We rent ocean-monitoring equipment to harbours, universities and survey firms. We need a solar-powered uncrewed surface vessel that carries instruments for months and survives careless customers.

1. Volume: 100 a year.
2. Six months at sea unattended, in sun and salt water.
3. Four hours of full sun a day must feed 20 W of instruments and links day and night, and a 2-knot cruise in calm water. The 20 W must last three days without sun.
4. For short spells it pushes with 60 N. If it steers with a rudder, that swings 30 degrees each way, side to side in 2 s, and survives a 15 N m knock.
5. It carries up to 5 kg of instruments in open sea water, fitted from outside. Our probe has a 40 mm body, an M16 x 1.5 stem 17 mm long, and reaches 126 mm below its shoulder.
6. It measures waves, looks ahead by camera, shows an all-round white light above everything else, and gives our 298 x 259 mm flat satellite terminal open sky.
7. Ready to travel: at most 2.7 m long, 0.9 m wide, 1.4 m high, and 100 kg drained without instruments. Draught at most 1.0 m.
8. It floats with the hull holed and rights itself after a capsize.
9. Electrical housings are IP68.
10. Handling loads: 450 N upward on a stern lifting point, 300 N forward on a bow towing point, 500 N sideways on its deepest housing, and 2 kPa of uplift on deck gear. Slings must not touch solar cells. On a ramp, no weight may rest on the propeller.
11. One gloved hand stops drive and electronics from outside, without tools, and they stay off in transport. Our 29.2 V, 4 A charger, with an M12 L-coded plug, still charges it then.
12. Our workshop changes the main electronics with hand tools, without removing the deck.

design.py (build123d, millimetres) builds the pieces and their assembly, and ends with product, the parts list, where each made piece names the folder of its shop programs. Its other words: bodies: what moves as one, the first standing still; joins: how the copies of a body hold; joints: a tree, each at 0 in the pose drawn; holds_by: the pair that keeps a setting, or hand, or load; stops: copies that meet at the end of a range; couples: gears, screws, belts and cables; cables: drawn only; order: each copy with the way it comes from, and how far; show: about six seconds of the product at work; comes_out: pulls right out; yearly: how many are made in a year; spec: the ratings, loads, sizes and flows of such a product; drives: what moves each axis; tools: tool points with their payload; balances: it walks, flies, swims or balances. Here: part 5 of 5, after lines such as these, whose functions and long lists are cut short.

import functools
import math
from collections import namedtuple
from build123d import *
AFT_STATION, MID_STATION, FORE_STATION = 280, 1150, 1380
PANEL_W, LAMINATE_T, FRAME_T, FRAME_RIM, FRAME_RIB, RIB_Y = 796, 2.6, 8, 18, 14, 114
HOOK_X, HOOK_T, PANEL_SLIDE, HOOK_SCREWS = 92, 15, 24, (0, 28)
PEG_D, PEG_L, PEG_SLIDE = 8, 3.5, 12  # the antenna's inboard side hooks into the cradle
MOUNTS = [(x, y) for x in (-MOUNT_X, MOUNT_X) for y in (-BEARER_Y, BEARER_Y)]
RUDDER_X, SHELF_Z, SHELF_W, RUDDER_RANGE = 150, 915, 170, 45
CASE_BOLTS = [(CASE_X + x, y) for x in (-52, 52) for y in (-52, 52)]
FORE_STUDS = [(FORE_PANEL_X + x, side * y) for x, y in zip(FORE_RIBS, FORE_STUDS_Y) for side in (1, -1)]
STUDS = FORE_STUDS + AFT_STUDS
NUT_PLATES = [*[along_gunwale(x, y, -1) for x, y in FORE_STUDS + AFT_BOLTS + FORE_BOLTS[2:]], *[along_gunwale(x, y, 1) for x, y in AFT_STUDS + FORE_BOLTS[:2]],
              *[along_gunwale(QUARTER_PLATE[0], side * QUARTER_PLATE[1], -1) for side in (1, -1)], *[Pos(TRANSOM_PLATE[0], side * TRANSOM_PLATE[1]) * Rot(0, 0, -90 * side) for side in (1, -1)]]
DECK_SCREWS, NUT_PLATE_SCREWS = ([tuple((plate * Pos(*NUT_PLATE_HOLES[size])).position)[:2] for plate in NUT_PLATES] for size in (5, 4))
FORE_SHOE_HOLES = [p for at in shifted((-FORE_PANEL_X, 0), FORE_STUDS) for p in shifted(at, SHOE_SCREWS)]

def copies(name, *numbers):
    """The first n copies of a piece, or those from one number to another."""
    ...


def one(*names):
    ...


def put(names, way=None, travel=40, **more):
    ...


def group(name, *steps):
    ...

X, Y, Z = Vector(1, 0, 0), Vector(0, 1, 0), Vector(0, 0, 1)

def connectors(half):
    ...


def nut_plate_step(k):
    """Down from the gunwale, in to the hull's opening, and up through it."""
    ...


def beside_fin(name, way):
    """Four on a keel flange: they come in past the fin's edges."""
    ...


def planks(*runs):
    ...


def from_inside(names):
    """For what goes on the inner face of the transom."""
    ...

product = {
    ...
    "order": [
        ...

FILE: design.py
        group("deck", put("Deck"), put("@core", Z), put(copies("Core washer", 4), -Z), put(copies("Core screw", 4), -Z),
              put("@camera", Z), put(copies("Camera washer", 2), -Z), put(copies("Camera screw", 2), -Z), put(copies("Puck block", 2), Z), put(one("Position antenna", "Satellite antenna", "Antenna cradle"), Z),
              put(copies("Puck screw", 4) + copies("Cradle screw", 4), Z, 60), put(copies("Puck washer", 4) + copies("Cradle washer", 4), -Z), put(copies("Puck nut", 4) + copies("Cradle nut", 4), -Z)),
        group("aft panel", put("Aft frame"), put(copies("Panel hook", 2) + copies("Panel pad", 2) + copies("Panel shoe", len(FORE_STUDS) + 1, len(STUDS)), -Z),
              put(copies("Hook screw", 4) + copies("Shoe screw", len(FORE_SHOE_HOLES) + 1, 2 * len(STUDS)), Z), put(one("Aft laminate", "Aft cells"), Z), put(copies("Edge screw", 2), Z)),
        group("fore panel", put("Fore frame"), put(copies("Panel pad", 3, 6) + copies("Panel shoe", len(FORE_STUDS)), -Z), put(copies("Shoe screw", len(FORE_SHOE_HOLES)), Z), put(one("Fore laminate", "Fore cells"), Z)),
        group("antenna", put(one("Flat antenna body", "Flat antenna face")), put(copies("Antenna peg", 2), -Y, 20), put(copies("Antenna screw", 3, 4), -Y, 20)),
        group("key", put("Key"), put("Key magnet", X), put("Key screw", X), put("Key ring", in_place="opened"), put("Key pin", Y)),
        put("Hull"), *map(nut_plate_step, range(len(NUT_PLATES))), put(copies("Nut plate screw", len(NUT_PLATES)), Z),
        put(one("Aft bulkhead", "Bow floor", "Keel pad", "Payload ring"), Z, 420), put(copies("Ring screw", 2), -Z), put("@keel frame", Z, 420), *planks("Stern", "Bay"),
        put("Steering shelf", Z, 250, turn={"at": (AFT_STATION, 0, SHELF_Z), "axis": tuple(Y), "angle": 60}),
        put(copies("Box bearer", 2), Z, 220),
        put("Bow plate", path=[(0, 0, -20), (-330, 0, 0), (0, 0, 60)]), put(copies("Bow plate screw", 2), Z),
        put(one("Aft foam", "Fore foam"), Z, 420), put(copies("Aft stringer", 2) + copies("Fore stringer", 2), Z, 340), *planks("Aft", "Fore"),
        put("@keel", -Z), *beside_fin("Keel insulator", -Z), *beside_fin("Keel washer", -Z), *beside_fin("Keel bolt", -Z),
        put(copies("Keel insulator", 5, 8), Z), put(copies("Keel washer", 5, 8), Z), put(copies("Keel nut", 4), Z), put("Riser grommet", Z),
        put(copies("Stern eye", 2), -X), *[put([f"{name}-{k + 1}"], path=[(25, 0, 0), (0, 90 if k >= each else -90, 0), (55, 0, 0), (0, 0, 180)]) for name, each in (("Stern eye plate", 1), ("Stern eye nut", 2)) for k in range(2 * each)],
        from_inside("Shore socket"), put("Shore nut", -X), put("Shore cap", -X),
        put("Key socket", -X, 50), put(copies("Socket screw", 2), -X), *[from_inside([copy]) for copy in copies("Socket washer", 2) + copies("Socket nut", 2)], from_inside("Reed switch"), from_inside("Reed nut"),
        put("@steering", Z, 570), put(copies("Case bolt", 4), Z),
        *[put([f"{name}-{k + 1}"], path=[(0, 0, -20), (0, math.copysign(45, y), 0), (0, 0, 260)]) for name in ("Case washer", "Case nut") for k, (_, y) in enumerate(CASE_BOLTS)],
        put("Rudder blade", -Z, 235), put(copies("Blade screw", 2), X, 60),
        put("@payload", -Z, 170), put(copies("Payload washer", 4), -Z), put(copies("Payload screw", 4), -Z),
        put(copies("Rubber mount", 4), Z), *[put([f"{name}-{k + 1}"], path=[(0, 0, -20), (0, -math.copysign(50, y), 0), (0, 0, 290)]) for name in ("Mount washer", "Mount nut") for k, (_, y) in enumerate(MOUNTS)],
        put("@deck", Z), put(copies("Deck washer", len(DECK_SCREWS)) + copies("Eye sleeve", 2) + copies("Stud sleeve", len(STUDS)), Z), put(copies("Stud washer", len(STUDS)), Z),
        put(copies("Deck screw", len(DECK_SCREWS)) + copies("Eye bolt", 2) + copies("Stud screw", len(STUDS)), Z), put(copies("Panel spacer", 6), Z),
        put("@box", Z, 260), put(copies("Mount screw", 4), Z), put("@aft panel", path=[(-PANEL_SLIDE, 0, 0), (0, 0, 60)]),
        put(connectors("plug"), Z, 170),
        put("@fore panel", path=[(PANEL_SLIDE, 0, 0), (0, 0, 120)]), put(copies("Panel washer", 6), Z), put(copies("Panel bolt", 6), Z, 60),
        put("@antenna", path=[(-PEG_SLIDE, 0, 0), (0, 0, 100)]), put(copies("Antenna screw", 2), Y, 20), put("Bow line knot", in_place="tied"), put("@key", -X),
    ],
    "show": [
        {"move": {"key.slide": 60}, "seconds": 0.6},
        {"move": {"propeller": 720}, "seconds": 1, "steady": True},
        {"move": {"propeller": 1800, "rudder": 35}, "seconds": 1.3, "steady": True},
        {"move": {"propeller": 3240, "rudder": -35}, "seconds": 1.9, "steady": True},
        {"move": {"propeller": 4320, "rudder": 0}, "seconds": 1.2, "steady": True},
    ],
    "spec": {
        "size": [None, PANEL_W, None], "grams": 80000,
        "volts": 25.6, "ip": 68,  # of the pod, the box, the steering case and the core; the hull itself floods
        "loads": [{"joint": "rudder", "newton_metres": 15}, {"on": "Propeller-1", "newtons": 60, "way": tuple(X)}, {"on": "Pod tube-1", "newtons": 500, "way": tuple(Y)},
                  {"on": "Eye bolt-1", "newtons": 300, "way": tuple(X)}, {"on": "Stern eye-1", "newtons": 450, "way": tuple(Z)}],
    },
}
